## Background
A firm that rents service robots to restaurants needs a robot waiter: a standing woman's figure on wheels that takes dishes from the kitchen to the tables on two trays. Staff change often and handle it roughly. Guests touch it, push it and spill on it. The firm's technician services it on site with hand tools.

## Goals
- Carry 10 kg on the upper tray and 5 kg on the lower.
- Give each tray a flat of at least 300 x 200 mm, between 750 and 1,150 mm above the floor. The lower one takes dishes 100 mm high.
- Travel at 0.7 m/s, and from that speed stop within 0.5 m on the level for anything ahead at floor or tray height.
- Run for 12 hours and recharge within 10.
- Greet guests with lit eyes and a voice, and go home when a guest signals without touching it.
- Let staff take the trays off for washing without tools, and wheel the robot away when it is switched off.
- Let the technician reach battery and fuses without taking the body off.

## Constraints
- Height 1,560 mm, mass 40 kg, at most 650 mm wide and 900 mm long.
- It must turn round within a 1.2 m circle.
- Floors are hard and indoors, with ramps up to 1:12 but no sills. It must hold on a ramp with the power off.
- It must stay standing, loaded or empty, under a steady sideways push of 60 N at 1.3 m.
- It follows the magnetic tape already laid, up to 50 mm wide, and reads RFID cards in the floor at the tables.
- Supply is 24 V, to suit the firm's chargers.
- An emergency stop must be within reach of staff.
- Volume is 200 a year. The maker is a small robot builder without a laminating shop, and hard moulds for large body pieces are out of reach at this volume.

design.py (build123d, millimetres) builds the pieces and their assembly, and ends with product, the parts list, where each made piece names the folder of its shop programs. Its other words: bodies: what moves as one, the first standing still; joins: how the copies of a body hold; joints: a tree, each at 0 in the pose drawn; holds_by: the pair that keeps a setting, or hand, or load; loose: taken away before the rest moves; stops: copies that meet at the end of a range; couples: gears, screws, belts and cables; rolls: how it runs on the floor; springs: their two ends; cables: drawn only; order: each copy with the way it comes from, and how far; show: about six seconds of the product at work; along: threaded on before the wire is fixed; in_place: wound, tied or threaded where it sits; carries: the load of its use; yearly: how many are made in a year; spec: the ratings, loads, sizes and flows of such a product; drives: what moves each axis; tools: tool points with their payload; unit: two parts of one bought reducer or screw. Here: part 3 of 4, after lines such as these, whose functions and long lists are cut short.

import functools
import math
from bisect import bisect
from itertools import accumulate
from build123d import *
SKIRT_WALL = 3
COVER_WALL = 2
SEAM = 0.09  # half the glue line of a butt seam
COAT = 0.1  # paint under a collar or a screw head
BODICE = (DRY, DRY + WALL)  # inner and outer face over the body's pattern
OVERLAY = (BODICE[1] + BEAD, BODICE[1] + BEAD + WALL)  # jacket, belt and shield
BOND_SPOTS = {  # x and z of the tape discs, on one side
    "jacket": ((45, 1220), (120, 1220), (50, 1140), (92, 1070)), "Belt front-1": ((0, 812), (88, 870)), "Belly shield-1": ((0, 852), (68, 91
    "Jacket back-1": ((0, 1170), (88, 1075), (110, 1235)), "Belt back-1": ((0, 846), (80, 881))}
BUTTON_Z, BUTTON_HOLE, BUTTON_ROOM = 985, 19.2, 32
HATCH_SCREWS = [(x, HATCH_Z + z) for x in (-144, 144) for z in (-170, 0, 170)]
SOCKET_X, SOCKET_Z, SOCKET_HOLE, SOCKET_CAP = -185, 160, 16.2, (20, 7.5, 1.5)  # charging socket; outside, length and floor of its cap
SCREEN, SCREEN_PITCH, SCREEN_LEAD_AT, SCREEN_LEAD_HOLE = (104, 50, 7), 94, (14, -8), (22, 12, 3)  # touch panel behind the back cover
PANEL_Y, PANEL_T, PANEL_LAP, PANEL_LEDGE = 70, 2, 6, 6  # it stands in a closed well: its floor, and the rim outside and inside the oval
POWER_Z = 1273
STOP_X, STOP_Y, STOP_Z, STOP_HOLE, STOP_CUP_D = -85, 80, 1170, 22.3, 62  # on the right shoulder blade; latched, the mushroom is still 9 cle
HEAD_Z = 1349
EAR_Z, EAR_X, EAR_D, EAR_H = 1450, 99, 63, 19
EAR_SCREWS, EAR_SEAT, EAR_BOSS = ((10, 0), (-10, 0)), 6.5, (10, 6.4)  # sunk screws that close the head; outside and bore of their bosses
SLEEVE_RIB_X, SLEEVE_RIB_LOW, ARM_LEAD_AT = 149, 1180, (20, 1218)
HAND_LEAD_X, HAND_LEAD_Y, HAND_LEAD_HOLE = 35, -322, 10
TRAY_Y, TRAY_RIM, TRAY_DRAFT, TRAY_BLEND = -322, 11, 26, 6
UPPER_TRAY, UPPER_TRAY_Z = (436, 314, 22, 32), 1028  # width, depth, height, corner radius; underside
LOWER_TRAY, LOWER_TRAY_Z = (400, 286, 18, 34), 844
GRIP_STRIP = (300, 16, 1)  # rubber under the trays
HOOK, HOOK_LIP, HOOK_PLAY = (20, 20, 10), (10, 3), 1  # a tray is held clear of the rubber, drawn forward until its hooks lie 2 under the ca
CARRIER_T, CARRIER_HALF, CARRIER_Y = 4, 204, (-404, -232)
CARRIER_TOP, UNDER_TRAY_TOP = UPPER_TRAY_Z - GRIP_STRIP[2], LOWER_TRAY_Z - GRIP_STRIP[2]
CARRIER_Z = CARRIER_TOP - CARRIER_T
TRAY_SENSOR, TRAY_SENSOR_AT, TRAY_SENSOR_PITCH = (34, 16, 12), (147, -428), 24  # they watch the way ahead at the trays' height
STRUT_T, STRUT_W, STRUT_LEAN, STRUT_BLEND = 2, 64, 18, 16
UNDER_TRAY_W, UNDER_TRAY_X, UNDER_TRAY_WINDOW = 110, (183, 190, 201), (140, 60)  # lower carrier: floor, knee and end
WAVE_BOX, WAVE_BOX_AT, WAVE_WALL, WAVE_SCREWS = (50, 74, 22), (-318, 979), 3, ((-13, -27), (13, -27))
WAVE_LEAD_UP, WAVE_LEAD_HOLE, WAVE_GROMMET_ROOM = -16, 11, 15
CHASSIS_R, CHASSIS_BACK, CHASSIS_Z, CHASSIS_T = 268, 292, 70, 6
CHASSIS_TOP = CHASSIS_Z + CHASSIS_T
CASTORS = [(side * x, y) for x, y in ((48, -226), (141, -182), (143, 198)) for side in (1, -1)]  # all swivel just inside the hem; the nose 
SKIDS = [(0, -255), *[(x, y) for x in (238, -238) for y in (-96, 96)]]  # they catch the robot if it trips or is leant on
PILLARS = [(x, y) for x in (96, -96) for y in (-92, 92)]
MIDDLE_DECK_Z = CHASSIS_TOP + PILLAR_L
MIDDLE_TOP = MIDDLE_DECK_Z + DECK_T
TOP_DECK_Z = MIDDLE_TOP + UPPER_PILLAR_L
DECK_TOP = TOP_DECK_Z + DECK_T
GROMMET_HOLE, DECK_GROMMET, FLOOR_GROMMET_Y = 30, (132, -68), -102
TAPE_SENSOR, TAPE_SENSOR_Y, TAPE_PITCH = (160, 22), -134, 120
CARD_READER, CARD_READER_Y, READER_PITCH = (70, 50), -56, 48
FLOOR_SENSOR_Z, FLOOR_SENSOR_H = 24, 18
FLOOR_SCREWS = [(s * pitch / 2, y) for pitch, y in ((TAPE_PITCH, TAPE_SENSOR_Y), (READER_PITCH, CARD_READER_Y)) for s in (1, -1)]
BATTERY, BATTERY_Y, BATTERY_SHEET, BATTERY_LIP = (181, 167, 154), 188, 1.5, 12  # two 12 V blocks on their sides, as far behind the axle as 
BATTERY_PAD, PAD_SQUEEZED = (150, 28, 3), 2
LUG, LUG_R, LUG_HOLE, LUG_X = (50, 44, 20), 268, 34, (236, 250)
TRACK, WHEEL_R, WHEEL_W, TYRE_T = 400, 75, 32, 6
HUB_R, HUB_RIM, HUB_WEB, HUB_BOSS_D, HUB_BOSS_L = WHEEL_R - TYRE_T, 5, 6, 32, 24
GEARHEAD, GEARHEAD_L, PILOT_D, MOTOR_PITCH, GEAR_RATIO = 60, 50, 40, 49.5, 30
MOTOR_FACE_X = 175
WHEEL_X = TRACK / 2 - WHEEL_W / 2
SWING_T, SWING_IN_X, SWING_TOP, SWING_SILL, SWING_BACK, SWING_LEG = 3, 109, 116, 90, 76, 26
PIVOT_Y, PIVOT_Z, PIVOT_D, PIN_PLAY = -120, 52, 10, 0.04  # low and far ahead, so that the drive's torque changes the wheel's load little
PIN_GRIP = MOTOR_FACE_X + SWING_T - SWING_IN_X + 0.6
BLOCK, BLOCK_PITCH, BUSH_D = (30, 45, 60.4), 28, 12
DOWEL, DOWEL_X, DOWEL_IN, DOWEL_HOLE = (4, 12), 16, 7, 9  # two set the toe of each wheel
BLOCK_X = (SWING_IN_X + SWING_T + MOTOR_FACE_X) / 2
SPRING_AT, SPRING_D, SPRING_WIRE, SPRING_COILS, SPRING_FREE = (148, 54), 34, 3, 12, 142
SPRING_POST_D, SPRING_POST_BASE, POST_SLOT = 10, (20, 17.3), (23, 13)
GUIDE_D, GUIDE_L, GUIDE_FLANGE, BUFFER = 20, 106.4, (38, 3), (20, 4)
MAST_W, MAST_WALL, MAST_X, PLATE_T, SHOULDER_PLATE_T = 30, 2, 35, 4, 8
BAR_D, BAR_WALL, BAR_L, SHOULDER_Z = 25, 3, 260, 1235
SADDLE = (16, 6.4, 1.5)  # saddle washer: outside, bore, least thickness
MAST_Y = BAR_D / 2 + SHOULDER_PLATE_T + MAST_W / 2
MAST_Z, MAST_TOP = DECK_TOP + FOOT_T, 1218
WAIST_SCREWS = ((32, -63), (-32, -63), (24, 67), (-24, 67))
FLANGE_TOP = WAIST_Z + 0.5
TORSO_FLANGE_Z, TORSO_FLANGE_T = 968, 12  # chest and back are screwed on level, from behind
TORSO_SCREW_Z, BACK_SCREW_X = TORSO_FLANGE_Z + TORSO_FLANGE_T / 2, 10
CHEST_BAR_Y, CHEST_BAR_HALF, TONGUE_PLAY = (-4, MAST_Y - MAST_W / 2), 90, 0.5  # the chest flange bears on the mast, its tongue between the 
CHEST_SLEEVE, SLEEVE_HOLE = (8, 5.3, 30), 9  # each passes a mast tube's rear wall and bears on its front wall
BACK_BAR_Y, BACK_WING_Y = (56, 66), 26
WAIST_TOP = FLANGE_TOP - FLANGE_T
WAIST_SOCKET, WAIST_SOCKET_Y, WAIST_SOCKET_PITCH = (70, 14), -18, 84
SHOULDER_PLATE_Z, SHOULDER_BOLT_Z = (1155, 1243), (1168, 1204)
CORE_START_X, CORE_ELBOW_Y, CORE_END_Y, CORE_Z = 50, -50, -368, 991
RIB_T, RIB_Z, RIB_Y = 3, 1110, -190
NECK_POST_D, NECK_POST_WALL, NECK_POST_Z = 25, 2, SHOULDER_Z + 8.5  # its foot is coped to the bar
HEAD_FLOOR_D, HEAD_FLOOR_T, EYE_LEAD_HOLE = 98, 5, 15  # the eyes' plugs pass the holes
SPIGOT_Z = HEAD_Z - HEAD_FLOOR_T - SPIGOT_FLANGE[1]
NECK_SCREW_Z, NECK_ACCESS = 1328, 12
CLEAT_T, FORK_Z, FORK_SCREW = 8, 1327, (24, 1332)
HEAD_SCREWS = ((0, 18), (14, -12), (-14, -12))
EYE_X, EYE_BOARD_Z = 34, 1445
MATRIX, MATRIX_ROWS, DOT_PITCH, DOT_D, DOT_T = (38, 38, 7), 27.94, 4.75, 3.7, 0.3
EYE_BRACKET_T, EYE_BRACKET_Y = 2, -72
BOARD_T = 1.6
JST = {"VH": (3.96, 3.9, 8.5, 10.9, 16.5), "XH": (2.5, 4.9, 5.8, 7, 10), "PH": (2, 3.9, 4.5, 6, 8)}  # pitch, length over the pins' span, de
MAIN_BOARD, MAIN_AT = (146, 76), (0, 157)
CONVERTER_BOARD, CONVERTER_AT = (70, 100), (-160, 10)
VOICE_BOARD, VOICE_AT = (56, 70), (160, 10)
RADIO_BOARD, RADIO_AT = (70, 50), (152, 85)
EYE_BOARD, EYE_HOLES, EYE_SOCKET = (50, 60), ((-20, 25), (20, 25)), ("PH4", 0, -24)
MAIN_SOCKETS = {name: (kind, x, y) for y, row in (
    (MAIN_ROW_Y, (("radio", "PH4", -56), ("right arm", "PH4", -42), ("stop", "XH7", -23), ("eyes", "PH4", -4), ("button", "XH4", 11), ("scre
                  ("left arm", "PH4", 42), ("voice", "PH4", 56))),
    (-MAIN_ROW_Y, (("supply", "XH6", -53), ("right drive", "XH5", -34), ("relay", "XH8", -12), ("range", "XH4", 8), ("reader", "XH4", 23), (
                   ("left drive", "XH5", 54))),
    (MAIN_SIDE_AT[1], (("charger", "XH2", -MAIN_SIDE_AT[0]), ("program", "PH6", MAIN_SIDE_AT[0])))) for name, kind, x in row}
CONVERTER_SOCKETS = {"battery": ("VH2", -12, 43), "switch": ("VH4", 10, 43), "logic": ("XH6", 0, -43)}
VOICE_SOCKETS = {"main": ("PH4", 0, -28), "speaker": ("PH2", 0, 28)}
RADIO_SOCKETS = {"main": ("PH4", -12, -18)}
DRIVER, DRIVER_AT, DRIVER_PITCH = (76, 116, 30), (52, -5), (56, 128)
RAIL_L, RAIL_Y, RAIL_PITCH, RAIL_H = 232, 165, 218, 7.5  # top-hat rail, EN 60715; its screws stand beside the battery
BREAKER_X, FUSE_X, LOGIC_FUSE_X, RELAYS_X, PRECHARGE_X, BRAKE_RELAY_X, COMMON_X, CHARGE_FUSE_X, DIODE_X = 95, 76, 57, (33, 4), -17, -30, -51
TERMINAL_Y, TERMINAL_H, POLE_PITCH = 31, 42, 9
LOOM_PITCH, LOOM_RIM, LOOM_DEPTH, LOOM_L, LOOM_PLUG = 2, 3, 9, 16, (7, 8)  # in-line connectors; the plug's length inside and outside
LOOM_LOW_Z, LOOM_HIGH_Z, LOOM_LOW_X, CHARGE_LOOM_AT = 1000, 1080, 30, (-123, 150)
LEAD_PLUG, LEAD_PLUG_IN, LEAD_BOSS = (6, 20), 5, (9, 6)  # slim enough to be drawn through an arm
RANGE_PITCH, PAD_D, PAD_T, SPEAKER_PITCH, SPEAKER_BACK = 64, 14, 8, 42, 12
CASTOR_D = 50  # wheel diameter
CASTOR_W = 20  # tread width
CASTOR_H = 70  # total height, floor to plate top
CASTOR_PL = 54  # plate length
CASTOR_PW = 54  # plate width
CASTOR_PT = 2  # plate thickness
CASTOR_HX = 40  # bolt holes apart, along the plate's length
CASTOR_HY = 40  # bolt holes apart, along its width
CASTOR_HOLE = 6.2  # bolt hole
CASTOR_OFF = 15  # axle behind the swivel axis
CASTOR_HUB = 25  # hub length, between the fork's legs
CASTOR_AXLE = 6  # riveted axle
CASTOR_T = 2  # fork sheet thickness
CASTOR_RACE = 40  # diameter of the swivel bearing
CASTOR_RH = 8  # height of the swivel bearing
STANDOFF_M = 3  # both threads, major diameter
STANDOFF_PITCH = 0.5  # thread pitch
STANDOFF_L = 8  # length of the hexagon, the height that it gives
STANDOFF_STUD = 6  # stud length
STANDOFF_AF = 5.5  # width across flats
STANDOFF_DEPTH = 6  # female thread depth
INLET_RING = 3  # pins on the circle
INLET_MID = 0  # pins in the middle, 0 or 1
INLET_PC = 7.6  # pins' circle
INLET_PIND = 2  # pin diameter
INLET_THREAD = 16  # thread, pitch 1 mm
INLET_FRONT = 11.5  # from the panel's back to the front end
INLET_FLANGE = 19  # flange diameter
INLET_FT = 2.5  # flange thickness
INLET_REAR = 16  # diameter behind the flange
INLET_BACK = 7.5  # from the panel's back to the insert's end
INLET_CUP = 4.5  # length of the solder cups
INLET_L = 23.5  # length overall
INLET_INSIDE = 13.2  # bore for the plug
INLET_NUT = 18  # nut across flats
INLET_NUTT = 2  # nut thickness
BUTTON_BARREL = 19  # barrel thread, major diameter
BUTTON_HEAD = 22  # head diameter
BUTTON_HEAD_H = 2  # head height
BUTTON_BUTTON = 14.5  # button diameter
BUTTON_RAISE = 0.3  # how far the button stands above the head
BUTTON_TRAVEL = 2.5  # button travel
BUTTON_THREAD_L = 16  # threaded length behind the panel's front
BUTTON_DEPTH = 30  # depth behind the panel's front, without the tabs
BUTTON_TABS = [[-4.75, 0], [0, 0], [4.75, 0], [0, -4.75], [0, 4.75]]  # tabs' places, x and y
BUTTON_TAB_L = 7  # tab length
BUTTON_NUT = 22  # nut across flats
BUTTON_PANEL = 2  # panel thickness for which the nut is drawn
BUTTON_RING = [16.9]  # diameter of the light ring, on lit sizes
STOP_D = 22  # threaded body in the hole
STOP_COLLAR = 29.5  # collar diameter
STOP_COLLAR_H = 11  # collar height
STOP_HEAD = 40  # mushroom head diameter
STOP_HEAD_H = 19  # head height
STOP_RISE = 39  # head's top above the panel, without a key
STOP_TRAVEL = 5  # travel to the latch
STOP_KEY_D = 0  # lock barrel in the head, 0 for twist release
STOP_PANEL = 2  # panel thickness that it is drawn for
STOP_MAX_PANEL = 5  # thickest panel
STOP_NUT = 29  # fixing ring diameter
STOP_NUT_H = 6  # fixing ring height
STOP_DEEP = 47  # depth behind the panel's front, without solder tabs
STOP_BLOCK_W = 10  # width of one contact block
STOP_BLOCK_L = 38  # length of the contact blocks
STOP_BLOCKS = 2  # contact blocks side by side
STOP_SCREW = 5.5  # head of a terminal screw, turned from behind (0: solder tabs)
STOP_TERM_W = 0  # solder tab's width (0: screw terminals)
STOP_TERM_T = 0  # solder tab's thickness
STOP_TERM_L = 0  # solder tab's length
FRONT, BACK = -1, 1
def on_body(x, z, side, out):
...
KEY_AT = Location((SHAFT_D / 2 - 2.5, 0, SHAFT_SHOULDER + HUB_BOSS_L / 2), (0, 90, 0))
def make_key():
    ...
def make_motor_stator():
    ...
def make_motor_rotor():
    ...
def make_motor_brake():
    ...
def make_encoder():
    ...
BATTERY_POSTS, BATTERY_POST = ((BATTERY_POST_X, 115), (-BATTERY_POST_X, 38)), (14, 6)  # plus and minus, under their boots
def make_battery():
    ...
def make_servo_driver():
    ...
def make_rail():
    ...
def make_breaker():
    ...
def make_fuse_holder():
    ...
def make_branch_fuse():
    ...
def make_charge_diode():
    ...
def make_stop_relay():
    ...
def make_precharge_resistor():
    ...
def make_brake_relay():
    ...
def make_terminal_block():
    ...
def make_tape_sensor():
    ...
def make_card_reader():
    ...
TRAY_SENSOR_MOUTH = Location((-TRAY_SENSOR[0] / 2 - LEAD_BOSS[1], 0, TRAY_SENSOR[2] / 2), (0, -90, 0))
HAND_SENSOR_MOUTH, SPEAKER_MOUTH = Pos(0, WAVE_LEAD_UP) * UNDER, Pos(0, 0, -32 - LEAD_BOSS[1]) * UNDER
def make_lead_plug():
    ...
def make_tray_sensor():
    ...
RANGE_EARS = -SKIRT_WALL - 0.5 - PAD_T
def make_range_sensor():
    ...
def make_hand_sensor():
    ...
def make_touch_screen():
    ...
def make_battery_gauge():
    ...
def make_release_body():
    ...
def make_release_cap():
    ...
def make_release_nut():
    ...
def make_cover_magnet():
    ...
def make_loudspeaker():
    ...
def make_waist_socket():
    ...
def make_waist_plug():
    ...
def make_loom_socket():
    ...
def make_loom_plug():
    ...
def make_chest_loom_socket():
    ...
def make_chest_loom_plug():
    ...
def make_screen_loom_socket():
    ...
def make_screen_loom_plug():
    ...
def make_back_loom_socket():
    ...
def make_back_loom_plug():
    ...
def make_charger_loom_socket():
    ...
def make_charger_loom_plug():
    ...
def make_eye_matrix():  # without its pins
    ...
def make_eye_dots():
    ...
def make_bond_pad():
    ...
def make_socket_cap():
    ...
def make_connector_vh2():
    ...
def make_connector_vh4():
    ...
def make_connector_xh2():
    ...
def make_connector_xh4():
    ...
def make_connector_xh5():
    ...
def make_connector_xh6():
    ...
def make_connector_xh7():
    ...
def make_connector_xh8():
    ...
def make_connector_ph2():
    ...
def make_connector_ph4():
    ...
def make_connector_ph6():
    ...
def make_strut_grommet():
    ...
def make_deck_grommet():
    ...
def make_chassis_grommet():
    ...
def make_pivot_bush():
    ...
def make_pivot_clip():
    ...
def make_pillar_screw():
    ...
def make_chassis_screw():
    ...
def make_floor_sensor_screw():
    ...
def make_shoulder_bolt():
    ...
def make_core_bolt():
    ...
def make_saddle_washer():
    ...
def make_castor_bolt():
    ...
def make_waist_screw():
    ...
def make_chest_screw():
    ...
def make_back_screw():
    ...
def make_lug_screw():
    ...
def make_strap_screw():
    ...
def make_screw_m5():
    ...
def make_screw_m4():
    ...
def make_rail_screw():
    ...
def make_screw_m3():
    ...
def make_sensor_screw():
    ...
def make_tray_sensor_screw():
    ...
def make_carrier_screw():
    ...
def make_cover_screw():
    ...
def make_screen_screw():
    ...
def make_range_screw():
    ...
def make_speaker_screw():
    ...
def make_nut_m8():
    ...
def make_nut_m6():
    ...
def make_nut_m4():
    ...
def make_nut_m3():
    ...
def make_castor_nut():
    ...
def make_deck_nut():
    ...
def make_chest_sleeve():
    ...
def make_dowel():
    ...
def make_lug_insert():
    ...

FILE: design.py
# ======== Catalogue units

def make_castor_plate():
    with BuildPart() as plate:
        with Locations((0, 0, -CASTOR_PT / 2)):
            Box(CASTOR_PL, CASTOR_PW, CASTOR_PT)
        fillet(plate.edges().filter_by(Axis.Z), 2.5 * CASTOR_PT)
        with GridLocations(CASTOR_HX, CASTOR_HY, 2, 2):
            Hole(CASTOR_HOLE / 2)
        with Locations((0, 0, -CASTOR_PT)):  # upper ball race
            Cone(0.36 * CASTOR_RACE, 0.46 * CASTOR_RACE, 0.45 * CASTOR_RH, rotation=(180, 0, 0), align=(Align.CENTER, Align.CENTER, Align.MIN))
        floor = CASTOR_PT + CASTOR_RH + CASTOR_T
        with Locations((0, 0, -floor / 2 - 0.2)):  # king pin, riveted under the fork
            Cylinder(CASTOR_AXLE / 2 + 1, floor + 0.4 - CASTOR_PT)
        with Locations((0, 0, -floor - 0.2)):
            Cone(0.8 * CASTOR_AXLE + 1, 0.6 * CASTOR_AXLE, 0.3 * CASTOR_AXLE, rotation=(180, 0, 0), align=(Align.CENTER, Align.CENTER, Align.MIN))
        Cylinder(0.8 * CASTOR_AXLE, CASTOR_PT, mode=Mode.SUBTRACT)  # the pin's head lies sunk in the plate
    return plate.part

def make_castor_fork():
    top, axle = -CASTOR_PT - CASTOR_RH, CASTOR_D / 2 - CASTOR_H
    with BuildPart() as fork:
        with BuildSketch(Plane.YZ):  # bent sheet: a crown and two legs
            with Locations((0, top - CASTOR_H)):
                RectangleRounded(CASTOR_HUB + 2 * CASTOR_T, 2 * CASTOR_H, 2.5 * CASTOR_T)
                RectangleRounded(CASTOR_HUB, 2 * CASTOR_H - 2 * CASTOR_T, 1.5 * CASTOR_T, mode=Mode.SUBTRACT)
        extrude(amount=2 * CASTOR_D, both=True)
        with BuildSketch(Plane.XZ):  # outline from the side
            with Locations((-CASTOR_OFF, axle)):
                Circle(1.3 * CASTOR_AXLE)
            with Locations((0, top - CASTOR_RH / 2)):
                Rectangle(CASTOR_RACE, CASTOR_RH)
            make_hull()
        extrude(amount=CASTOR_D, both=True, mode=Mode.INTERSECT)
        with Locations((0, 0, top)):  # lower ball race
            Cone(CASTOR_RACE / 2, 0.46 * CASTOR_RACE, 0.5 * CASTOR_RH, align=(Align.CENTER, Align.CENTER, Align.MIN))
        with Locations((0, 0, top)):
            Cylinder(CASTOR_AXLE / 2 + 1.1, 3 * CASTOR_RH, mode=Mode.SUBTRACT)
        with Locations(Location((-CASTOR_OFF, 0, axle), (90, 0, 0))):
            Cylinder(CASTOR_AXLE / 2, CASTOR_HUB + 2 * CASTOR_T)
        for side in (-1, 1):  # rivet heads
            with BuildSketch(Plane((-CASTOR_OFF, side * (CASTOR_HUB / 2 + CASTOR_T), axle), (1, 0, 0), (0, side, 0))):
                Circle(0.8 * CASTOR_AXLE)
            extrude(amount=0.25 * CASTOR_AXLE)
    return fork.part


def make_castor_wheel():
    with BuildPart() as wheel:
        with Locations(Location((-CASTOR_OFF, 0, CASTOR_D / 2 - CASTOR_H), (90, 0, 0))):
            Cylinder(CASTOR_D / 2, CASTOR_W)
        fillet(wheel.edges().filter_by(GeomType.CIRCLE), 0.16 * CASTOR_W)
        for side in (-1, 1):
            with Locations(Location((-CASTOR_OFF, side * CASTOR_W / 2, CASTOR_D / 2 - CASTOR_H), (90, 0, 0))):
                Cylinder(0.38 * CASTOR_D, 0.06 * CASTOR_W, mode=Mode.SUBTRACT)  # the rim lies in from the tread
                Cylinder(0.33 * CASTOR_D, 0.6 * CASTOR_W, mode=Mode.SUBTRACT)
        with Locations(Location((-CASTOR_OFF, 0, CASTOR_D / 2 - CASTOR_H), (90, 0, 0))):
            Cylinder(0.9 * CASTOR_AXLE + 2, CASTOR_HUB - 0.4)
            Cylinder(CASTOR_AXLE / 2 + 0.1, 2 * CASTOR_HUB, mode=Mode.SUBTRACT)
    return wheel.part


def make_standoff():
    up, down = (Align.CENTER, Align.CENTER, Align.MIN), (Align.CENTER, Align.CENTER, Align.MAX)
    with BuildPart() as standoff:
        Cylinder(0.59 * STANDOFF_AF, STANDOFF_L, align=up)
        chamfer(standoff.edges().filter_by(GeomType.CIRCLE), 0.08 * STANDOFF_AF)  # turned ends, which cut the hexagon's corners
        with BuildSketch():
            RegularPolygon(STANDOFF_AF / 2, 6, major_radius=False, rotation=30)
        extrude(amount=STANDOFF_L, mode=Mode.INTERSECT)
        with Locations((0, 0, STANDOFF_L)):
            Cylinder(STANDOFF_M / 2, STANDOFF_DEPTH, align=down, mode=Mode.SUBTRACT)  # female thread, at its major diameter
        Cylinder(STANDOFF_M / 2 - 0.65 * STANDOFF_PITCH, 1.5 * STANDOFF_PITCH, align=down)  # undercut
        with Locations((0, 0, -1.5 * STANDOFF_PITCH)):
            Cylinder(STANDOFF_M / 2, STANDOFF_STUD - 1.5 * STANDOFF_PITCH, align=down)  # stud
        chamfer(standoff.edges().group_by(Axis.Z)[0], 0.6 * STANDOFF_PITCH)
    return standoff.part


def make_inlet_shell():
    with BuildPart() as shell:
        with BuildSketch(Plane.XY.offset(-INLET_BACK)):
            Circle(INLET_REAR / 2)
        extrude(amount=INLET_BACK)
        with BuildSketch(Plane.XY.offset(-INLET_FT)):
            Circle(INLET_FLANGE / 2)
        extrude(amount=INLET_FT)
        with BuildSketch():
            Circle(INLET_THREAD / 2)
        extrude(amount=INLET_FRONT)
        chamfer(shell.faces().sort_by(Axis.Z)[-1].edges(), 0.4)
        Cylinder(INLET_INSIDE / 2, 3 * INLET_L, mode=Mode.SUBTRACT)
        with Locations((0, INLET_INSIDE / 2, 0)):  # the slot for the plug's key
            Box(2.2, 1.2, INLET_FRONT + 1, align=(Align.CENTER, Align.CENTER, Align.MIN), mode=Mode.SUBTRACT)
    return shell.part


def make_inlet_insert():
    with BuildPart() as insert:
        with Locations((0, 0, -INLET_BACK)):
            Cylinder(INLET_INSIDE / 2 - 0.03, INLET_BACK + 1, align=(Align.CENTER, Align.CENTER, Align.MIN))
        with PolarLocations(INLET_PC / 2, INLET_RING, start_angle=90 + 180 / INLET_RING):
            Cylinder(INLET_PIND / 2 + 0.03, 3 * INLET_L, mode=Mode.SUBTRACT)
        if INLET_MID:
            Cylinder(INLET_PIND / 2 + 0.03, 3 * INLET_L, mode=Mode.SUBTRACT)
    return insert.part


def make_inlet_pins():
    with BuildPart() as pins:
        with BuildSketch(Plane.XY.offset(-INLET_BACK - INLET_CUP)) as ends:
            with PolarLocations(INLET_PC / 2, INLET_RING, start_angle=90 + 180 / INLET_RING):
                Circle(INLET_PIND / 2)
            if INLET_MID:
                Circle(INLET_PIND / 2)
        extrude(amount=INLET_L - 2)
        chamfer(pins.faces().group_by(Axis.Z)[-1].edges(), 0.2 * INLET_PIND)
        with BuildSketch(Plane.XY.offset(-INLET_BACK - INLET_CUP)):  # hollow ends for the solder
            with PolarLocations(INLET_PC / 2, INLET_RING, start_angle=90 + 180 / INLET_RING):
                Circle(0.32 * INLET_PIND)
            if INLET_MID:
                Circle(0.32 * INLET_PIND)
        extrude(amount=INLET_CUP - 0.5, mode=Mode.SUBTRACT)
    return pins.part


def make_inlet_nut():
    with BuildPart() as nut:
        with BuildSketch(Plane.XY.offset(2)):
            RegularPolygon(INLET_NUT / 2, 6, major_radius=False)
            Circle(INLET_THREAD / 2 + 0.04, mode=Mode.SUBTRACT)
        extrude(amount=INLET_NUTT)
    return nut.part


def make_button_body():
    with BuildPart() as body:
        with Locations((0, 0, BUTTON_HEAD_H / 2)):
            Cylinder(BUTTON_HEAD / 2, BUTTON_HEAD_H)
        chamfer(body.edges().sort_by(Axis.Z)[-1], 0.8)
        with Locations((0, 0, -BUTTON_THREAD_L / 2)):
            Cylinder(BUTTON_BARREL / 2, BUTTON_THREAD_L)
        with Locations((0, 0, -BUTTON_DEPTH / 2)):
            Cylinder(BUTTON_BARREL / 2 - 1, BUTTON_DEPTH)  # plastic switch block
        with Locations(*[(x, y, -BUTTON_DEPTH - BUTTON_TAB_L / 2) for x, y in BUTTON_TABS]):
            Box(0.5, 2.2 if BUTTON_BARREL < 14 else 2.8, BUTTON_TAB_L)
        with Locations(*[Location((x, y, -BUTTON_DEPTH - BUTTON_TAB_L + 2), (0, 90, 0)) for x, y in BUTTON_TABS]):
            Cylinder(0.6, 1, mode=Mode.SUBTRACT)
        for ring in BUTTON_RING:  # light ring round the button
            with Locations((0, 0, BUTTON_HEAD_H)):
                Cylinder(ring / 2, 0.5, mode=Mode.SUBTRACT)
        with Locations((0, 0, BUTTON_HEAD_H - 2.6 - BUTTON_TRAVEL)):
            Cylinder(BUTTON_BUTTON / 2 + 0.1, 9, align=(Align.CENTER, Align.CENTER, Align.MIN), mode=Mode.SUBTRACT)
    return body.part


def make_button_cap():
    with BuildPart() as button:
        with Locations((0, 0, BUTTON_HEAD_H - 2.5)):
            Cylinder(BUTTON_BUTTON / 2, 2.5 + BUTTON_RAISE, align=(Align.CENTER, Align.CENTER, Align.MIN))
        fillet(button.edges().sort_by(Axis.Z)[-1], 0.25)
    return button.part


def make_button_nut():
    with BuildPart() as nut:
        with BuildSketch(Plane.XY.offset(-BUTTON_PANEL)):
            RegularPolygon(BUTTON_NUT / 2, 6, major_radius=False)
            Circle(BUTTON_BARREL / 2 + 0.04, mode=Mode.SUBTRACT)
        extrude(amount=-3)
    return nut.part


def make_stop_body():
    with BuildPart() as body:
        Cylinder(STOP_COLLAR / 2, STOP_COLLAR_H, align=(Align.CENTER, Align.CENTER, Align.MIN))
        fillet(body.edges().group_by(Axis.Z)[-1], 1.2)
        Cylinder(STOP_D / 2, STOP_MAX_PANEL + STOP_NUT_H + 2, rotation=(180, 0, 0), align=(Align.CENTER, Align.CENTER, Align.MIN))
        with Locations((0, 0, STOP_COLLAR_H)):
            Cylinder(0.41 * STOP_D + 0.15, 2 * STOP_TRAVEL + 2, mode=Mode.SUBTRACT)  # the head's stem slides here
    return body.part


def make_stop_head():
    with BuildPart() as head:
        with Locations((0, 0, STOP_RISE - STOP_HEAD_H / 2)):
            Cylinder(STOP_HEAD / 2, STOP_HEAD_H)
        fillet(head.edges().group_by(Axis.Z)[-1], 0.5 * STOP_HEAD_H)
        fillet(head.edges().group_by(Axis.Z)[0], 1.5)
        with Locations((0, 0, STOP_COLLAR_H - 0.8)):
            Cylinder(0.41 * STOP_D, STOP_RISE - STOP_COLLAR_H - 2, align=(Align.CENTER, Align.CENTER, Align.MIN))
        if STOP_KEY_D:
            with Locations((0, 0, STOP_RISE - 1)):
                Cylinder(STOP_KEY_D / 2, 5, align=(Align.CENTER, Align.CENTER, Align.MIN))
            with Locations((0, 0, STOP_RISE + 4)):
                Box(2, 0.55 * STOP_KEY_D, 6, mode=Mode.SUBTRACT)  # keyway
        else:
            with BuildSketch(Plane.XY.offset(STOP_RISE)):  # arrows that show the way to turn
                for a in (0, 120, 240):
                    SlotArc(CenterArc((0, 0), 0.19 * STOP_HEAD, a, 60), 0.035 * STOP_HEAD)
                    with Locations(Location((0.19 * STOP_HEAD * math.cos(math.radians(a)), 0.19 * STOP_HEAD * math.sin(math.radians(a)), 0), (0, 0, a + 30))):
                        RegularPolygon(0.07 * STOP_HEAD, 3)
            extrude(amount=-0.7, mode=Mode.SUBTRACT)
    return head.part


def make_stop_nut():
    with BuildPart() as nut:
        with Locations((0, 0, -STOP_PANEL - STOP_NUT_H / 2)):
            Cylinder(STOP_NUT / 2, STOP_NUT_H)
            with PolarLocations(STOP_NUT / 2, 12):
                Cylinder(0.05 * STOP_NUT, STOP_NUT_H, mode=Mode.SUBTRACT)
            Cylinder(STOP_D / 2, STOP_NUT_H, mode=Mode.SUBTRACT)
    return nut.part


def make_stop_contacts():
    top = -STOP_MAX_PANEL - STOP_NUT_H - 2
    with BuildPart() as contacts:
        with Locations((0, 0, top - 3)):
            Box(STOP_COLLAR, STOP_COLLAR, 6)  # coupling on the body's end
        fillet(contacts.edges().filter_by(Axis.Z), 2)
        with Locations((0, 0, (top - 6 - STOP_DEEP) / 2)):
            with GridLocations(STOP_BLOCK_W, 0, STOP_BLOCKS, 1):
                Box(STOP_BLOCK_W - 0.3, STOP_BLOCK_L, STOP_DEEP + top - 6)
        if STOP_SCREW:
            with GridLocations(STOP_BLOCK_W, STOP_BLOCK_L, STOP_BLOCKS, 2):
                with Locations((0, 0, 8 - STOP_DEEP)):
                    Box(4.5, 12, 4.5, mode=Mode.SUBTRACT)  # the wire goes in at the block's end
            with GridLocations(STOP_BLOCK_W, STOP_BLOCK_L - 10, STOP_BLOCKS, 2):
                with Locations((0, 0, -STOP_DEEP)):
                    Cylinder(STOP_SCREW / 2 + 0.5, 6, mode=Mode.SUBTRACT)
                with Locations((0, 0, 2.2 - STOP_DEEP)):
                    Cylinder(STOP_SCREW / 2, 2.4)  # terminal screw, sunk
                with Locations((0, 0, 1 - STOP_DEEP)):
                    Box(STOP_SCREW, 1, 1.6, mode=Mode.SUBTRACT)
        else:
            with Locations((0, 0, -STOP_DEEP - STOP_TERM_L / 2)):
                with GridLocations(STOP_BLOCK_W, STOP_BLOCK_L - 1.6 * STOP_TERM_W, STOP_BLOCKS, 2):
                    Box(STOP_TERM_W, STOP_TERM_T, STOP_TERM_L)
    return contacts.part


# ======== Places

def standing(points, z, turn=Rot(0, 0, 0)):
    return [Pos(x, y, z) * turn for x, y in points]


def hanging(points, z):
    return standing(points, z, UNDER)


def outward(x, y, z):
    """Left and right, z pointing away from the middle and y up."""
    return [Plane((side * x, y, z), (0, side, 0), (side, 0, 0)).location for side in SIDES]


def each(places, *shifts):
    return [place * shift for place in places for shift in shifts]


def lift(z):
    return Pos(0, 0, z)


def panel_seats(x, z, side, layer, hole, rim, coat=COAT):
    """Where a flat collar bears on the outside of a curved shell, and a flat nut on its inside."""
    seats = []
    for out, highest in ((layer[1] + coat, max), (layer[0], min)):
        middle, plane = on_body(x, z, side, 0), Plane(on_body(x, z, side, out))
        spots = [(middle * Rot(0, 0, angle) * Pos(d / 2, 0)).position for d in (hole, rim) for angle in range(0, 360, 30)]
        seats.append(plane.location * lift(highest(plane.to_local_coords(on_body(p.X, p.Z, side, out).position).Z for p in spots)))
    return seats


def lug_place(x, side):
    wall = Plane(on_body(x, CHASSIS_TOP, side, -SKIRT_WALL - SEAM))
    return Pos(wall.origin.X, wall.origin.Y, CHASSIS_TOP) * Rot(0, 0, math.degrees(math.atan2(wall.z_dir.X, -wall.z_dir.Y)))


LUGS = [lug_place(hand * x, side) for x, side in zip(LUG_X, (FRONT, BACK)) for hand in SIDES]
LUG_SCREWS = [tuple(place.position)[:2] for place in each(LUGS, Pos(0, LUG_HOLE))]
EARS = outward(EAR_X, 0, EAR_Z)
MOTORS = outward(MOTOR_FACE_X, 0, WHEEL_R)
WHEELS = outward(WHEEL_X, 0, WHEEL_R)
BLOCKS = standing(pair(BLOCK_X, PIVOT_Y), PIVOT_Z, UNDER * Rot(0, 90, 0))
PINS = each(outward(MOTOR_FACE_X + SWING_T, PIVOT_Y, PIVOT_Z), UNDER)
CASTOR_SEATS = standing(CASTORS, CHASSIS_Z, Rot(0, 0, -90))
BOARD_Z = DECK_TOP + STANDOFF_L
EYE_BOARDS = [Pos(side * EYE_X, EYE_BRACKET_Y - STANDOFF_L, EYE_BOARD_Z) * TO_FRONT for side in SIDES]
EYE_STANDOFFS = [Pos(x, EYE_BRACKET_Y, z) * TO_FRONT for x, z in EYE_SCREWS]
BOARDS = {f"{name} board-1": (Pos(*at, BOARD_Z + BOARD_T), Rot(0, 0, 0), sockets) for name, at, sockets in (
    ("Main", MAIN_AT, MAIN_SOCKETS), ("Converter", CONVERTER_AT, CONVERTER_SOCKETS), ("Voice", VOICE_AT, VOICE_SOCKETS), ("Radio", RADIO_AT, RADIO_SOCKETS))}
BOARDS |= {f"Eye board-{k}": (place, UNDER, {"main": EYE_SOCKET}) for k, place in enumerate(EYE_BOARDS, 1)}
SOCKETS = {(board, name): (kind, place * Pos(x, y) * turn) for board, (place, turn, sockets) in BOARDS.items() for name, (kind, x, y) in sockets.items()}
HATCH_FIXINGS = [on_body(x, z, BACK, 0) for x, z in HATCH_SCREWS]
RANGE_FIXINGS = [RANGE_AT * Pos(0, side * RANGE_PITCH / 2, RANGE_EARS) for side in SIDES]
BUTTONS, BUTTON_NUTS = zip(*(panel_seats(0, z, side, OVERLAY, BUTTON_HOLE, 25, coat) for z, side, coat in ((BUTTON_Z, FRONT, COAT), (POWER_Z, BACK, 2 * COAT))))
STOP_AT = Pos(STOP_X, STOP_Y, STOP_Z) * TO_BACK
SOCKET_NUT_AT, SOCKET_AT = panel_seats(SOCKET_X, SOCKET_Z, BACK, (-SKIRT_WALL, 0), SOCKET_HOLE, 20)
GRIP_STRIPS = [Pos(0, edge + way * (GRIP_STRIP[1] / 2 + 3), z) for edges, z in (
    (CARRIER_Y, CARRIER_TOP), ((TRAY_Y - UNDER_TRAY_W / 2, TRAY_Y + UNDER_TRAY_W / 2), UNDER_TRAY_TOP)) for edge, way in zip(edges, (BACK, FRONT))]
BATTERY_AT = Pos(0, BATTERY_Y, CHASSIS_TOP + BATTERY_SHEET)
TRAY_SENSORS = [Location((x, y, CARRIER_Z - TRAY_SENSOR[2] / 2), (0, 180 * (x < 0), 0)) * lift(-TRAY_SENSOR[2] / 2) for x, y in pair(*TRAY_SENSOR_AT)]
LEAD_PLUGS = each(TRAY_SENSORS, TRAY_SENSOR_MOUTH) + each(WAVE_BOXES, lift(WAVE_WALL) * HAND_SENSOR_MOUTH) + [SPEAKER_AT * SPEAKER_MOUTH]
CHEST_SLEEVES = standing(pair(MAST_X, CHEST_BAR_Y[1] + MAST_WALL), TORSO_SCREW_Z, TO_BACK)
LOOM_OFF = (MAST_W + LOOM_DEPTH) / 2
LOOMS = {name: place * lift(LOOM_L) for name, place in {  # on the mast, and on the middle deck behind the hatch
    "left arm": Location((MAST_X + LOOM_OFF, MAST_Y, LOOM_HIGH_Z), (0, 0, -90)), "right arm": Location((-MAST_X - LOOM_OFF, MAST_Y, LOOM_HIGH_Z), (0, 0, 90)),
    "head": Pos(MAST_X, MAST_Y + LOOM_OFF, LOOM_HIGH_Z), "chest": Pos(-MAST_X, MAST_Y + LOOM_OFF, LOOM_HIGH_Z),
    "screen": Pos(LOOM_LOW_X, MAST_Y + LOOM_OFF, LOOM_LOW_Z), "back": Pos(-LOOM_LOW_X, MAST_Y + LOOM_OFF, LOOM_LOW_Z),
    "charger": Plane((*CHARGE_LOOM_AT, MIDDLE_TOP + LOOM_DEPTH / 2), (-1, 0, 0), (0, 1, 0)).location}.items()}
LOGIC_LOOMS = [LOOMS[name] for name in ("left arm", "right arm", "head")]
CORE_FIXINGS = [Pos(x, 0, SHOULDER_Z) for x in CORE_BOLTS]
BOND_PADS = [(f"Jacket {'left' if x > 0 else 'right'}-1" if name == "jacket" else name, on_body(x, z, BACK if "back" in name else FRONT, BODICE[1]))
             for name, spots in BOND_SPOTS.items() for across, z in spots for x in sorted({across, -across})]
RIB_PAIR = (Pos(0, 0, 0), lift(RIB_T) * Rot(0, 180, 0))


def sockets_of(kind):
    return [place for its_kind, place in SOCKETS.values() if its_kind == kind]


def copies(piece, places):
    return [place * piece for place in places]


if __name__ == "__main__":
    assembly = Compound(children=[
        lift(CHASSIS_Z) * make_chassis(),  # Chassis-1
        lift(MIDDLE_DECK_Z) * make_middle_deck(),  # Middle deck-1
        lift(TOP_DECK_Z) * make_top_deck(),  # Top deck-1
        *copies(make_pillar(), standing(PILLARS, CHASSIS_TOP)),  # Pillar
        *copies(make_upper_pillar(), standing(PILLARS, MIDDLE_TOP)),  # Upper pillar
        *copies(make_pillar_screw(), hanging(PILLARS, CHASSIS_Z)),  # Pillar screw
        *copies(make_nut_m8(), standing(PILLARS, MAST_Z)),  # Mast nut
        *copies(make_castor_plate(), CASTOR_SEATS),  # Castor plate
        *copies(make_castor_fork(), CASTOR_SEATS),  # Castor fork
        *copies(make_castor_wheel(), CASTOR_SEATS),  # Castor wheel
        *copies(make_castor_bolt(), hanging(CASTOR_BOLTS, CHASSIS_Z - 2)),  # Castor bolt
        *copies(make_castor_nut(), standing(CASTOR_BOLTS, CHASSIS_TOP)),  # Castor nut
        *copies(make_skid(), hanging(SKIDS, CHASSIS_Z)),  # Skid
        *copies(make_pillar_screw(), standing(SKIDS, CHASSIS_TOP)),  # Skid screw
        Location() * make_swing_arm_left(),  # Swing arm left-1
        Location() * make_swing_arm_right(),  # Swing arm right-1
        *copies(make_pivot_block(), BLOCKS),  # Pivot block
        *copies(make_pivot_bush(), each(BLOCKS, lift(BLOCK[2] / 2), UNDER * lift(BLOCK[2] / 2))),  # Pivot bush
        *copies(make_pivot_pin(), PINS),  # Pivot pin
        *copies(make_pivot_clip(), each(PINS, lift(PIN_GRIP) * Rot(0, 0, -90))),  # Pivot clip
        *copies(make_dowel(), standing(BLOCK_DOWELS, CHASSIS_Z - DOWEL_IN)),  # Dowel
        *copies(make_chassis_screw(), standing(BLOCK_SCREWS, CHASSIS_TOP) + hanging(pair(*SPRING_AT), CHASSIS_Z)),  # Chassis screw
        *copies(make_gearhead(), MOTORS),  # Gearhead
        *copies(make_gearhead_output(), MOTORS),  # Gearhead output
        *copies(make_motor_stator(), MOTORS),  # Motor stator
        *copies(make_motor_rotor(), MOTORS),  # Motor rotor
        *copies(make_motor_brake(), MOTORS),  # Motor brake
        *copies(make_encoder(), MOTORS),  # Encoder
        *copies(make_key(), each(MOTORS, KEY_AT)),  # Key
        *copies(make_wheel_hub(), WHEELS),  # Wheel hub
        *copies(make_tyre(), WHEELS),  # Tyre
        *copies(make_wheel_washer(), each(WHEELS, lift(HUB_BOSS_L))),  # Wheel washer
        *copies(make_screw_m5(), each(MOTORS, *standing(corners(MOTOR_PITCH, MOTOR_PITCH), SWING_T))),  # Motor screw
        *copies(make_screw_m5(), each(WHEELS, lift(HUB_BOSS_L + SWING_T))),  # Wheel screw
        *copies(make_spring_post(), standing(pair(*SPRING_AT), CHASSIS_TOP)),  # Spring post
        *copies(make_buffer_ring(), standing(pair(*SPRING_AT), CHASSIS_TOP + SPRING_POST_BASE[1]) + hanging(pair(*SPRING_AT), MIDDLE_DECK_Z - GUIDE_L)),  # Buffer ring
        *copies(make_spring(), standing(pair(*SPRING_AT), SWING_TOP)),  # Spring
        *copies(make_spring_guide(), hanging(pair(*SPRING_AT), MIDDLE_DECK_Z)),  # Spring guide
        *copies(make_screw_m5(), standing(pair(*SPRING_AT), MIDDLE_TOP)),  # Post screw
        Pos(0, TAPE_SENSOR_Y, FLOOR_SENSOR_Z) * make_tape_sensor(),  # Tape sensor-1
        Pos(0, CARD_READER_Y, FLOOR_SENSOR_Z) * make_card_reader(),  # Card reader-1
        *copies(make_sensor_spacer(), hanging(FLOOR_SCREWS, CHASSIS_Z)),  # Sensor spacer
        *copies(make_floor_sensor_screw(), hanging(FLOOR_SCREWS, FLOOR_SENSOR_Z)),  # Floor sensor screw
        Pos(0, FLOOR_GROMMET_Y, CHASSIS_Z) * make_chassis_grommet(),  # Chassis grommet-1
        *copies(make_deck_grommet(), standing(pair(*DECK_GROMMET), MIDDLE_DECK_Z) + standing(pair(*DECK_GROMMET), TOP_DECK_Z)),  # Deck grommet
        Pos(0, BATTERY_Y, CHASSIS_TOP) * make_battery_cradle(),  # Battery cradle-1
        BATTERY_AT * make_battery(),  # Battery-1
        BATTERY_AT * make_battery_strap(),  # Battery strap-1
        BATTERY_AT * lift(BATTERY[2] + PAD_SQUEEZED) * UNDER * make_battery_pad(),  # Battery pad-1
        *copies(make_strap_screw(), standing(STRAP_SCREWS, CHASSIS_TOP + 2 * BATTERY_SHEET)),  # Strap screw
        *copies(make_servo_driver(), standing(pair(*DRIVER_AT), MIDDLE_TOP)),  # Servo driver
        Pos(0, RAIL_Y, MIDDLE_TOP) * make_rail(),  # Rail-1
        Pos(BREAKER_X, RAIL_Y, MIDDLE_TOP) * make_breaker(),  # Breaker-1
        Pos(FUSE_X, RAIL_Y, MIDDLE_TOP) * make_fuse_holder(),  # Fuse holder-1
        *copies(make_branch_fuse(), standing([(LOGIC_FUSE_X, RAIL_Y), (CHARGE_FUSE_X, RAIL_Y)], MIDDLE_TOP)),  # Branch fuse
        Pos(DIODE_X, RAIL_Y, MIDDLE_TOP) * make_charge_diode(),  # Charge diode-1
        *copies(make_stop_relay(), standing([(x, RAIL_Y) for x in RELAYS_X], MIDDLE_TOP)),  # Stop relay
        Pos(PRECHARGE_X, RAIL_Y, MIDDLE_TOP) * make_precharge_resistor(),  # Precharge resistor-1
        Pos(BRAKE_RELAY_X, RAIL_Y, MIDDLE_TOP) * make_brake_relay(),  # Brake relay-1
        Pos(COMMON_X, RAIL_Y, MIDDLE_TOP) * make_terminal_block(),  # Terminal block-1
        *copies(make_screw_m4(), standing(DRIVER_SCREWS, MIDDLE_TOP + 3)),  # Deck screw
        *copies(make_rail_screw(), standing(RAIL_SCREWS, MIDDLE_TOP + 1)),  # Rail screw
        *copies(make_deck_nut(), hanging(DECK_NUTS, MIDDLE_DECK_Z)),  # Deck nut
        *copies(make_standoff(), standing(DECK_STANDOFFS, DECK_TOP) + EYE_STANDOFFS),  # Standoff
        *copies(make_nut_m3(), hanging(DECK_STANDOFFS, TOP_DECK_Z) + each(EYE_STANDOFFS, lift(-EYE_BRACKET_T) * UNDER)),  # Standoff nut
        Pos(*MAIN_AT, BOARD_Z) * make_main_board(),  # Main board-1
        Pos(*CONVERTER_AT, BOARD_Z) * make_converter_board(),  # Converter board-1
        Pos(*VOICE_AT, BOARD_Z) * make_voice_board(),  # Voice board-1
        Pos(*RADIO_AT, BOARD_Z) * make_radio_board(),  # Radio board-1
        *copies(make_eye_board(), EYE_BOARDS),  # Eye board
        *copies(make_connector_vh2(), sockets_of("VH2")),  # Connector VH2
        *copies(make_connector_vh4(), sockets_of("VH4")),  # Connector VH4
        *copies(make_connector_xh2(), sockets_of("XH2")),  # Connector XH2
        *copies(make_connector_xh4(), sockets_of("XH4")),  # Connector XH4
        *copies(make_connector_xh5(), sockets_of("XH5")),  # Connector XH5
        *copies(make_connector_xh6(), sockets_of("XH6")),  # Connector XH6
        *copies(make_connector_xh7(), sockets_of("XH7")),  # Connector XH7
        *copies(make_connector_xh8(), sockets_of("XH8")),  # Connector XH8
        *copies(make_connector_ph2(), sockets_of("PH2")),  # Connector PH2
        *copies(make_connector_ph4(), sockets_of("PH4")),  # Connector PH4
        *copies(make_connector_ph6(), sockets_of("PH6")),  # Connector PH6
        *copies(make_screw_m3(), each(standing(DECK_STANDOFFS, DECK_TOP) + EYE_STANDOFFS, lift(STANDOFF_L + BOARD_T))),  # Board screw
        lift(DECK_TOP) * make_mast_foot(),  # Mast foot-1
        *copies(make_mast_tube(), standing(MAST_TUBES, MAST_Z)),  # Mast tube

        lift(WAIST_TOP - PLATE_T) * make_waist_plate(),  # Waist plate-1
        Pos(0, WAIST_SOCKET_Y, WAIST_TOP) * make_waist_socket(),  # Waist socket-1
        Pos(0, WAIST_SOCKET_Y, WAIST_TOP) * make_waist_plug(),  # Waist plug-1
        *copies(make_screw_m3(), standing(WAIST_SOCKET_SCREWS, WAIST_TOP + 2)),  # Socket screw
        *copies(make_loom_socket(), LOGIC_LOOMS),  # Loom socket
        *copies(make_loom_plug(), LOGIC_LOOMS),  # Loom plug
        LOOMS["chest"] * make_chest_loom_socket(),  # Chest loom socket-1
        LOOMS["chest"] * make_chest_loom_plug(),  # Chest loom plug-1
        LOOMS["screen"] * make_screen_loom_socket(),  # Screen loom socket-1
        LOOMS["screen"] * make_screen_loom_plug(),  # Screen loom plug-1
        LOOMS["back"] * make_back_loom_socket(),  # Back loom socket-1
        LOOMS["back"] * make_back_loom_plug(),  # Back loom plug-1
        LOOMS["charger"] * make_charger_loom_socket(),  # Charger loom socket-1
        LOOMS["charger"] * make_charger_loom_plug(),  # Charger loom plug-1
        *copies(make_lead_plug(), LEAD_PLUGS),  # Lead plug
        Location() * make_skirt_front(),  # Skirt front-1
        Location() * make_skirt_back(),  # Skirt back-1
        *copies(make_seam_strip(), (Rot(0, 0, 0), Rot(0, 0, 180))),  # Seam strip
        lift(WAIST_TOP) * make_waist_flange(),  # Waist flange-1
        *copies(make_waist_screw(), standing(WAIST_SCREWS, FLANGE_TOP)),  # Waist screw
        *copies(make_skirt_lug(), LUGS),  # Skirt lug
        *copies(make_lug_insert(), hanging(LUG_SCREWS, CHASSIS_TOP)),  # Lug insert
        *copies(make_lug_screw(), hanging(LUG_SCREWS, CHASSIS_Z)),  # Lug screw
        Location() * make_hatch(),  # Hatch-1
        *copies(make_screw_pad(), each(HATCH_FIXINGS, lift(-SKIRT_WALL - 0.2) * UNDER) + RANGE_FIXINGS),  # Screw pad
        *copies(make_cover_screw(), each(HATCH_FIXINGS, lift(SEAM + COVER_WALL + COAT))),  # Cover screw
        RANGE_AT * make_range_sensor(),  # Range sensor-1
        *copies(make_range_screw(), each(RANGE_FIXINGS, lift(-2.5) * UNDER)),  # Range screw
        SOCKET_AT * make_inlet_shell(),  # Charging socket-1
        SOCKET_AT * make_inlet_insert(),  # Socket insert-1
        SOCKET_AT * make_inlet_pins(),  # Socket pins-1
        SOCKET_NUT_AT * lift(-INLET_NUTT) * make_inlet_nut(),  # Socket nut-1
        SOCKET_AT * make_socket_cap(),  # Socket cap-1
        Pos(0, BAR_D / 2 + SHOULDER_PLATE_T, SHOULDER_PLATE_Z[0]) * TO_FRONT * make_shoulder_plate(),  # Shoulder plate-1
        Pos(-BAR_L / 2, 0, SHOULDER_Z) * Rot(0, 90, 0) * make_shoulder_bar(),  # Shoulder bar-1
        lift(NECK_POST_Z) * make_neck_post(),  # Neck post-1
        *copies(make_shoulder_bolt(), [Pos(x, BAR_D / 2, z) * TO_FRONT for x, z in SHOULDER_BOLTS]),  # Shoulder bolt
        *copies(make_nut_m6(), [Pos(x, MAST_Y + MAST_W / 2, z) * TO_BACK for x, z in SHOULDER_BOLTS]),  # Shoulder nut
        Location() * make_arm_core_left(),  # Arm core left-1
        Location() * make_arm_core_right(),  # Arm core right-1
        *copies(make_saddle_washer(), each(CORE_FIXINGS, TO_FRONT) + each(CORE_FIXINGS, TO_BACK)),  # Saddle washer
        *copies(make_core_bolt(), each(CORE_FIXINGS, TO_FRONT * lift(BAR_D / 2 + SADDLE[2]))),  # Core bolt
        *copies(make_nut_m6(), each(CORE_FIXINGS, TO_BACK * lift(BAR_D / 2 + SADDLE[2]))),  # Core nut
        *copies(make_tray_post(), hanging(TRAY_POSTS, CARRIER_Z)),  # Tray post
        *copies(make_upper_arm_rib(), each(each(ARMS, UPPER_RIB.location), *RIB_PAIR)),  # Upper arm rib
        *copies(make_forearm_rib(), each(each(ARMS, FOREARM_RIB.location), *RIB_PAIR)),  # Forearm rib
        *copies(make_arm_shell_a(), ARMS),  # Arm shell A
        *copies(make_arm_shell_b(), ARMS),  # Arm shell B
        Location() * make_sleeve_left(),  # Sleeve left-1
        Location() * make_sleeve_right(),  # Sleeve right-1
        *copies(make_sleeve_rib(), [Plane.YZ.offset(x).location for x in (SLEEVE_RIB_X, -SLEEVE_RIB_X - CLEAT_T)]),  # Sleeve rib
        lift(TORSO_FLANGE_Z) * make_chest_flange(),  # Chest flange-1
        lift(TORSO_FLANGE_Z) * make_back_flange(),  # Back flange-1
        *copies(make_lug_insert(), standing(FLANGE_INSERTS, TORSO_SCREW_Z, TO_BACK)),  # Flange insert
        *copies(make_chest_sleeve(), CHEST_SLEEVES),  # Chest sleeve
        *copies(make_chest_screw(), each(CHEST_SLEEVES, lift(CHEST_SLEEVE[2]))),  # Chest screw
        *copies(make_back_screw(), standing(pair(BACK_SCREW_X, BACK_BAR_Y[1]), TORSO_SCREW_Z, TO_BACK)),  # Back screw
        lift(FORK_Z) * make_neck_fork(),  # Neck fork-1
        *copies(make_cover_screw(), each(FORK_FIXINGS, lift(BODICE[1] + 2 * COAT))),  # Collar screw
        Location() * make_bodice_front(),  # Bodice front-1
        Location() * make_bodice_back(),  # Bodice back-1
        *copies(make_bond_pad(), [place for _, place in BOND_PADS]),  # Bond pad
        Location() * make_jacket_left(),  # Jacket left-1
        Location() * make_jacket_right(),  # Jacket right-1
        Location() * make_jacket_back(),  # Jacket back-1
        Location() * make_belt_front(),  # Belt front-1
        Location() * make_belt_back(),  # Belt back-1
        Location() * make_belly_shield(),  # Belly shield-1
        GAUGE_AT * make_battery_gauge(),  # Battery gauge-1
        Location() * make_speaker_grille(),  # Speaker grille-1
        SPEAKER_AT * make_loudspeaker(),  # Loudspeaker-1
        *copies(make_speaker_screw(), each([SPEAKER_AT], *hanging(corners(SPEAKER_PITCH, SPEAKER_PITCH), -0.8))),  # Speaker screw
        Location() * make_back_cover(),  # Back cover-1
        *copies(make_cover_magnet(), COVER_MAGNETS + each(COVER_MAGNETS, UNDER)),  # Cover magnet
        Location() * make_panel_frame(),  # Panel frame-1
        PANEL_AT * make_panel_fascia(),  # Panel fascia-1
        SCREEN_AT * make_touch_screen(),  # Touch screen-1
        *copies(make_screen_screw(), each(PANEL_FIXINGS, lift(PANEL_T + SCREEN[2]))),  # Screen screw
        RELEASE_AT * make_release_body(),  # Release body-1
        RELEASE_AT * make_release_cap(),  # Release cap-1
        RELEASE_AT * lift(-PANEL_T) * UNDER * make_release_nut(),  # Release nut-1
        *copies(make_button_body(), BUTTONS),  # Button body
        *copies(make_button_cap(), BUTTONS),  # Button cap
        *copies(make_button_nut(), each(BUTTON_NUTS, lift(BUTTON_PANEL))),  # Button nut
        Location() * make_stop_cup(),  # Stop cup-1
        STOP_AT * make_stop_body(),  # Stop body-1
        STOP_AT * make_stop_head(),  # Stop head-1
        STOP_AT * make_stop_contacts(),  # Stop contacts-1
        STOP_AT * make_stop_nut(),  # Stop nut-1
        lift(SPIGOT_Z) * make_neck_spigot(),  # Neck spigot-1
        Pos(0, NECK_POST_D / 2, NECK_SCREW_Z) * TO_BACK * make_screw_m5(),  # Neck screw-1
        lift(HEAD_Z - HEAD_FLOOR_T) * make_head_floor(),  # Head floor-1
        lift(HEAD_Z) * make_eye_bracket(),  # Eye bracket-1
        *copies(make_screw_m4(), standing(HEAD_SCREWS, HEAD_Z + EYE_BRACKET_T)),  # Head screw
        Location() * make_head_front(),  # Head front-1
        Location() * make_head_back(),  # Head back-1
        Location() * make_visor(),  # Visor-1
        Location() * make_eye_mask(),  # Eye mask-1
        *copies(make_eye_matrix(), each(EYE_BOARDS, lift(BOARD_T))),  # Eye matrix
        *copies(make_eye_dots(), [board * lift(BOARD_T + MATRIX[2] - DOT_T / 2) * Rot(0, turn, 0) for board, turn in zip(EYE_BOARDS, (180, 0))]),  # Eye dots
        *copies(make_ear(), EARS),  # Ear
        *copies(make_ear_cleat(), each([lift(EAR_Z - CLEAT_T / 2)], Rot(0, 0, 0), Rot(0, 0, 180))),  # Ear cleat
        *copies(make_cover_screw(), each(EARS, *standing(EAR_SCREWS, EAR_SEAT))),  # Ear screw
        Location() * make_scarf(),  # Scarf-1
        lift(CARRIER_Z) * make_tray_carrier(),  # Tray carrier-1
        *copies(make_carrier_screw(), standing(TRAY_POSTS + STRUT_SCREWS, CARRIER_TOP)),  # Carrier screw
        Location() * make_strut_left(),  # Strut left-1
        Location() * make_strut_right(),  # Strut right-1
        Pos(0, TRAY_Y) * make_lower_carrier(),  # Lower carrier-1
        *copies(make_nut_m4(), hanging(STRUT_SCREWS, CARRIER_Z - STRUT_T)),  # Strut nut
        *copies(make_tray_sensor(), TRAY_SENSORS),  # Tray sensor
        *copies(make_tray_sensor_screw(), hanging(TRAY_SENSOR_SCREWS, CARRIER_Z - TRAY_SENSOR[2])),  # Tray sensor screw
        *copies(make_sensor_screw(), each(WAVE_BOXES, *hanging(WAVE_SCREWS, -STRUT_T))),  # Sensor screw
        *copies(make_grip_strip(), GRIP_STRIPS),  # Grip strip
        *copies(make_strut_grommet(), each(WAVE_BOXES, Pos(0, WAVE_LEAD_UP) * UNDER)),  # Strut grommet
        *copies(make_hand_sensor_box(), WAVE_BOXES),  # Hand sensor box
        *copies(make_hand_sensor(), each(WAVE_BOXES, lift(WAVE_WALL))),  # Hand sensor
        *copies(make_hand_sensor_window(), each(WAVE_BOXES, lift(WAVE_BOX[2] - COVER_WALL))),  # Hand sensor window
        Pos(0, TRAY_Y, UPPER_TRAY_Z + UPPER_TRAY[2]) * UNDER * make_upper_tray(),  # Upper tray-1
        Pos(0, TRAY_Y, LOWER_TRAY_Z + LOWER_TRAY[2]) * UNDER * make_lower_tray(),  # Lower tray-1
        *copies(make_tray_hook(), standing(UPPER_HOOKS, UPPER_TRAY_Z - HOOK[2]) + standing(LOWER_HOOKS, LOWER_TRAY_Z - HOOK[2])),  # Tray hook
    ])


# ======== Harness

def lead(d, colour, *points, start_on="frame"):
    """A cable by its corners, each rounded to five diameters where there is room."""
    points = [Vector(p) for p in points]
    ways = [(b - a).normalized() for a, b in zip(points, points[1:])]
    spans = [(b - a).length for a, b in zip(points, points[1:])]
    wanted = [0, *(5 * d * math.tan(math.radians(a.get_angle(b)) / 2) for a, b in zip(ways, ways[1:])), 0]
    shares = [min(1, (span - 1) / max(a + b, 1)) for span, a, b in zip(spans, wanted, wanted[1:])]
    cuts = [0, *(w * min(a, b) for w, a, b in zip(wanted[1:], shares, shares[1:])), 0]
    through = [(p, way) for a, b, way, c0, c1 in zip(points, points[1:], ways, cuts, cuts[1:]) for p in (a + way * c0, b - way * c1)]
    if start_on != "frame":
        del through[1:3]  # a free loop follows the suspension
    return {"d": d, "finish": f"{colour} rubber",
            "through": [[start_on if k == 0 else "frame", [round(v, 2) for v in p], [round(v, 3) for v in way]] for k, (p, way) in enumerate(through)]}


def spot(place, *point):
    return tuple((place * Pos(*point)).position)


def level(point, z):
    return point[0], point[1], z


def hop(a, b, z):
    """Up from one terminal, across at z, and on to the next."""
    return a, level(a, z), level(b, z), b


def plug(name, board="Main board-1"):
    kind, place = SOCKETS[board, name]
    return spot(place, 0, 0, JST[kind[:2]][-1])


def terminal(x, side, out=0):
    return x, RAIL_Y + side * (TERMINAL_Y + out), MIDDLE_TOP + TERMINAL_H


def driver_plug(side, k):
    return side * DRIVER_AT[0], DRIVER_AT[1] + 26 * (k - 1.5), MIDDLE_TOP + DRIVER[2] + 8


def riser(side, lane, z0, z1):
    """Through the decks' grommets."""
    at = spot(Pos(side * DECK_GROMMET[0], DECK_GROMMET[1]) * Rot(0, 0, 72 * lane), 7, 0)
    return level(at, z0), level(at, z1)


def from_battery(k, x):
    """From a ring terminal, up behind the pack, to the rail."""
    across, z = BATTERY_POSTS[k]
    post = spot(BATTERY_AT, across, (BATTERY[1] + BATTERY_POST[1]) / 2, z + BATTERY_POST[0] / 2)
    return post, level(post, 250), (x, 235, 316), level(terminal(x, BACK), 316), terminal(x, BACK)


def waist(lane, z):
    return 6.5 * (lane - 3.5), WAIST_SOCKET_Y, z


def loom_in(name, reach, aside=0):
    """The last two points of a lead that ends in a loom's socket."""
    return spot(LOOMS[name], aside, 0, -LOOM_L - reach), spot(LOOMS[name], aside, 0, -LOOM_L)


def loom_out(name, aside=0):
    """The first two points of a lead that leaves a loom's plug."""
    return spot(LOOMS[name], aside, 0, LOOM_PLUG[1]), spot(LOOMS[name], aside, 0, LOOM_PLUG[1] + 22)


def lead_in(k, reach):
    """The last two points of a lead that ends in a slim plug."""
    return [spot(LEAD_PLUGS[k], 0, 0, LEAD_PLUG[1] - LEAD_PLUG_IN + z) for z in (reach, 0)]


def down_the_arm(side, hand, u):
    """From the arm's plug on the mast, along the inner side of the core at u, to the hole in the hand."""
    off = u + 14.4
    y, top = ARM_LEAD_AT[0], ARM_LEAD_AT[1] + off
    return (*loom_out(f"{hand} arm", off), (side * (112 - off), y - 14, 1140), (side * (112 - off), y, top), in_arm(side, u, y, top), in_arm(side, u, y, 1190),
            in_arm(side, u, core_y(1145), 1145), in_arm(side, u, CORE_ELBOW_Y, CORE_Z), in_arm(side, u, HAND_LEAD_Y - off, CORE_Z), in_arm(side, -52, HAND_LEAD_Y - off, CORE_Z))
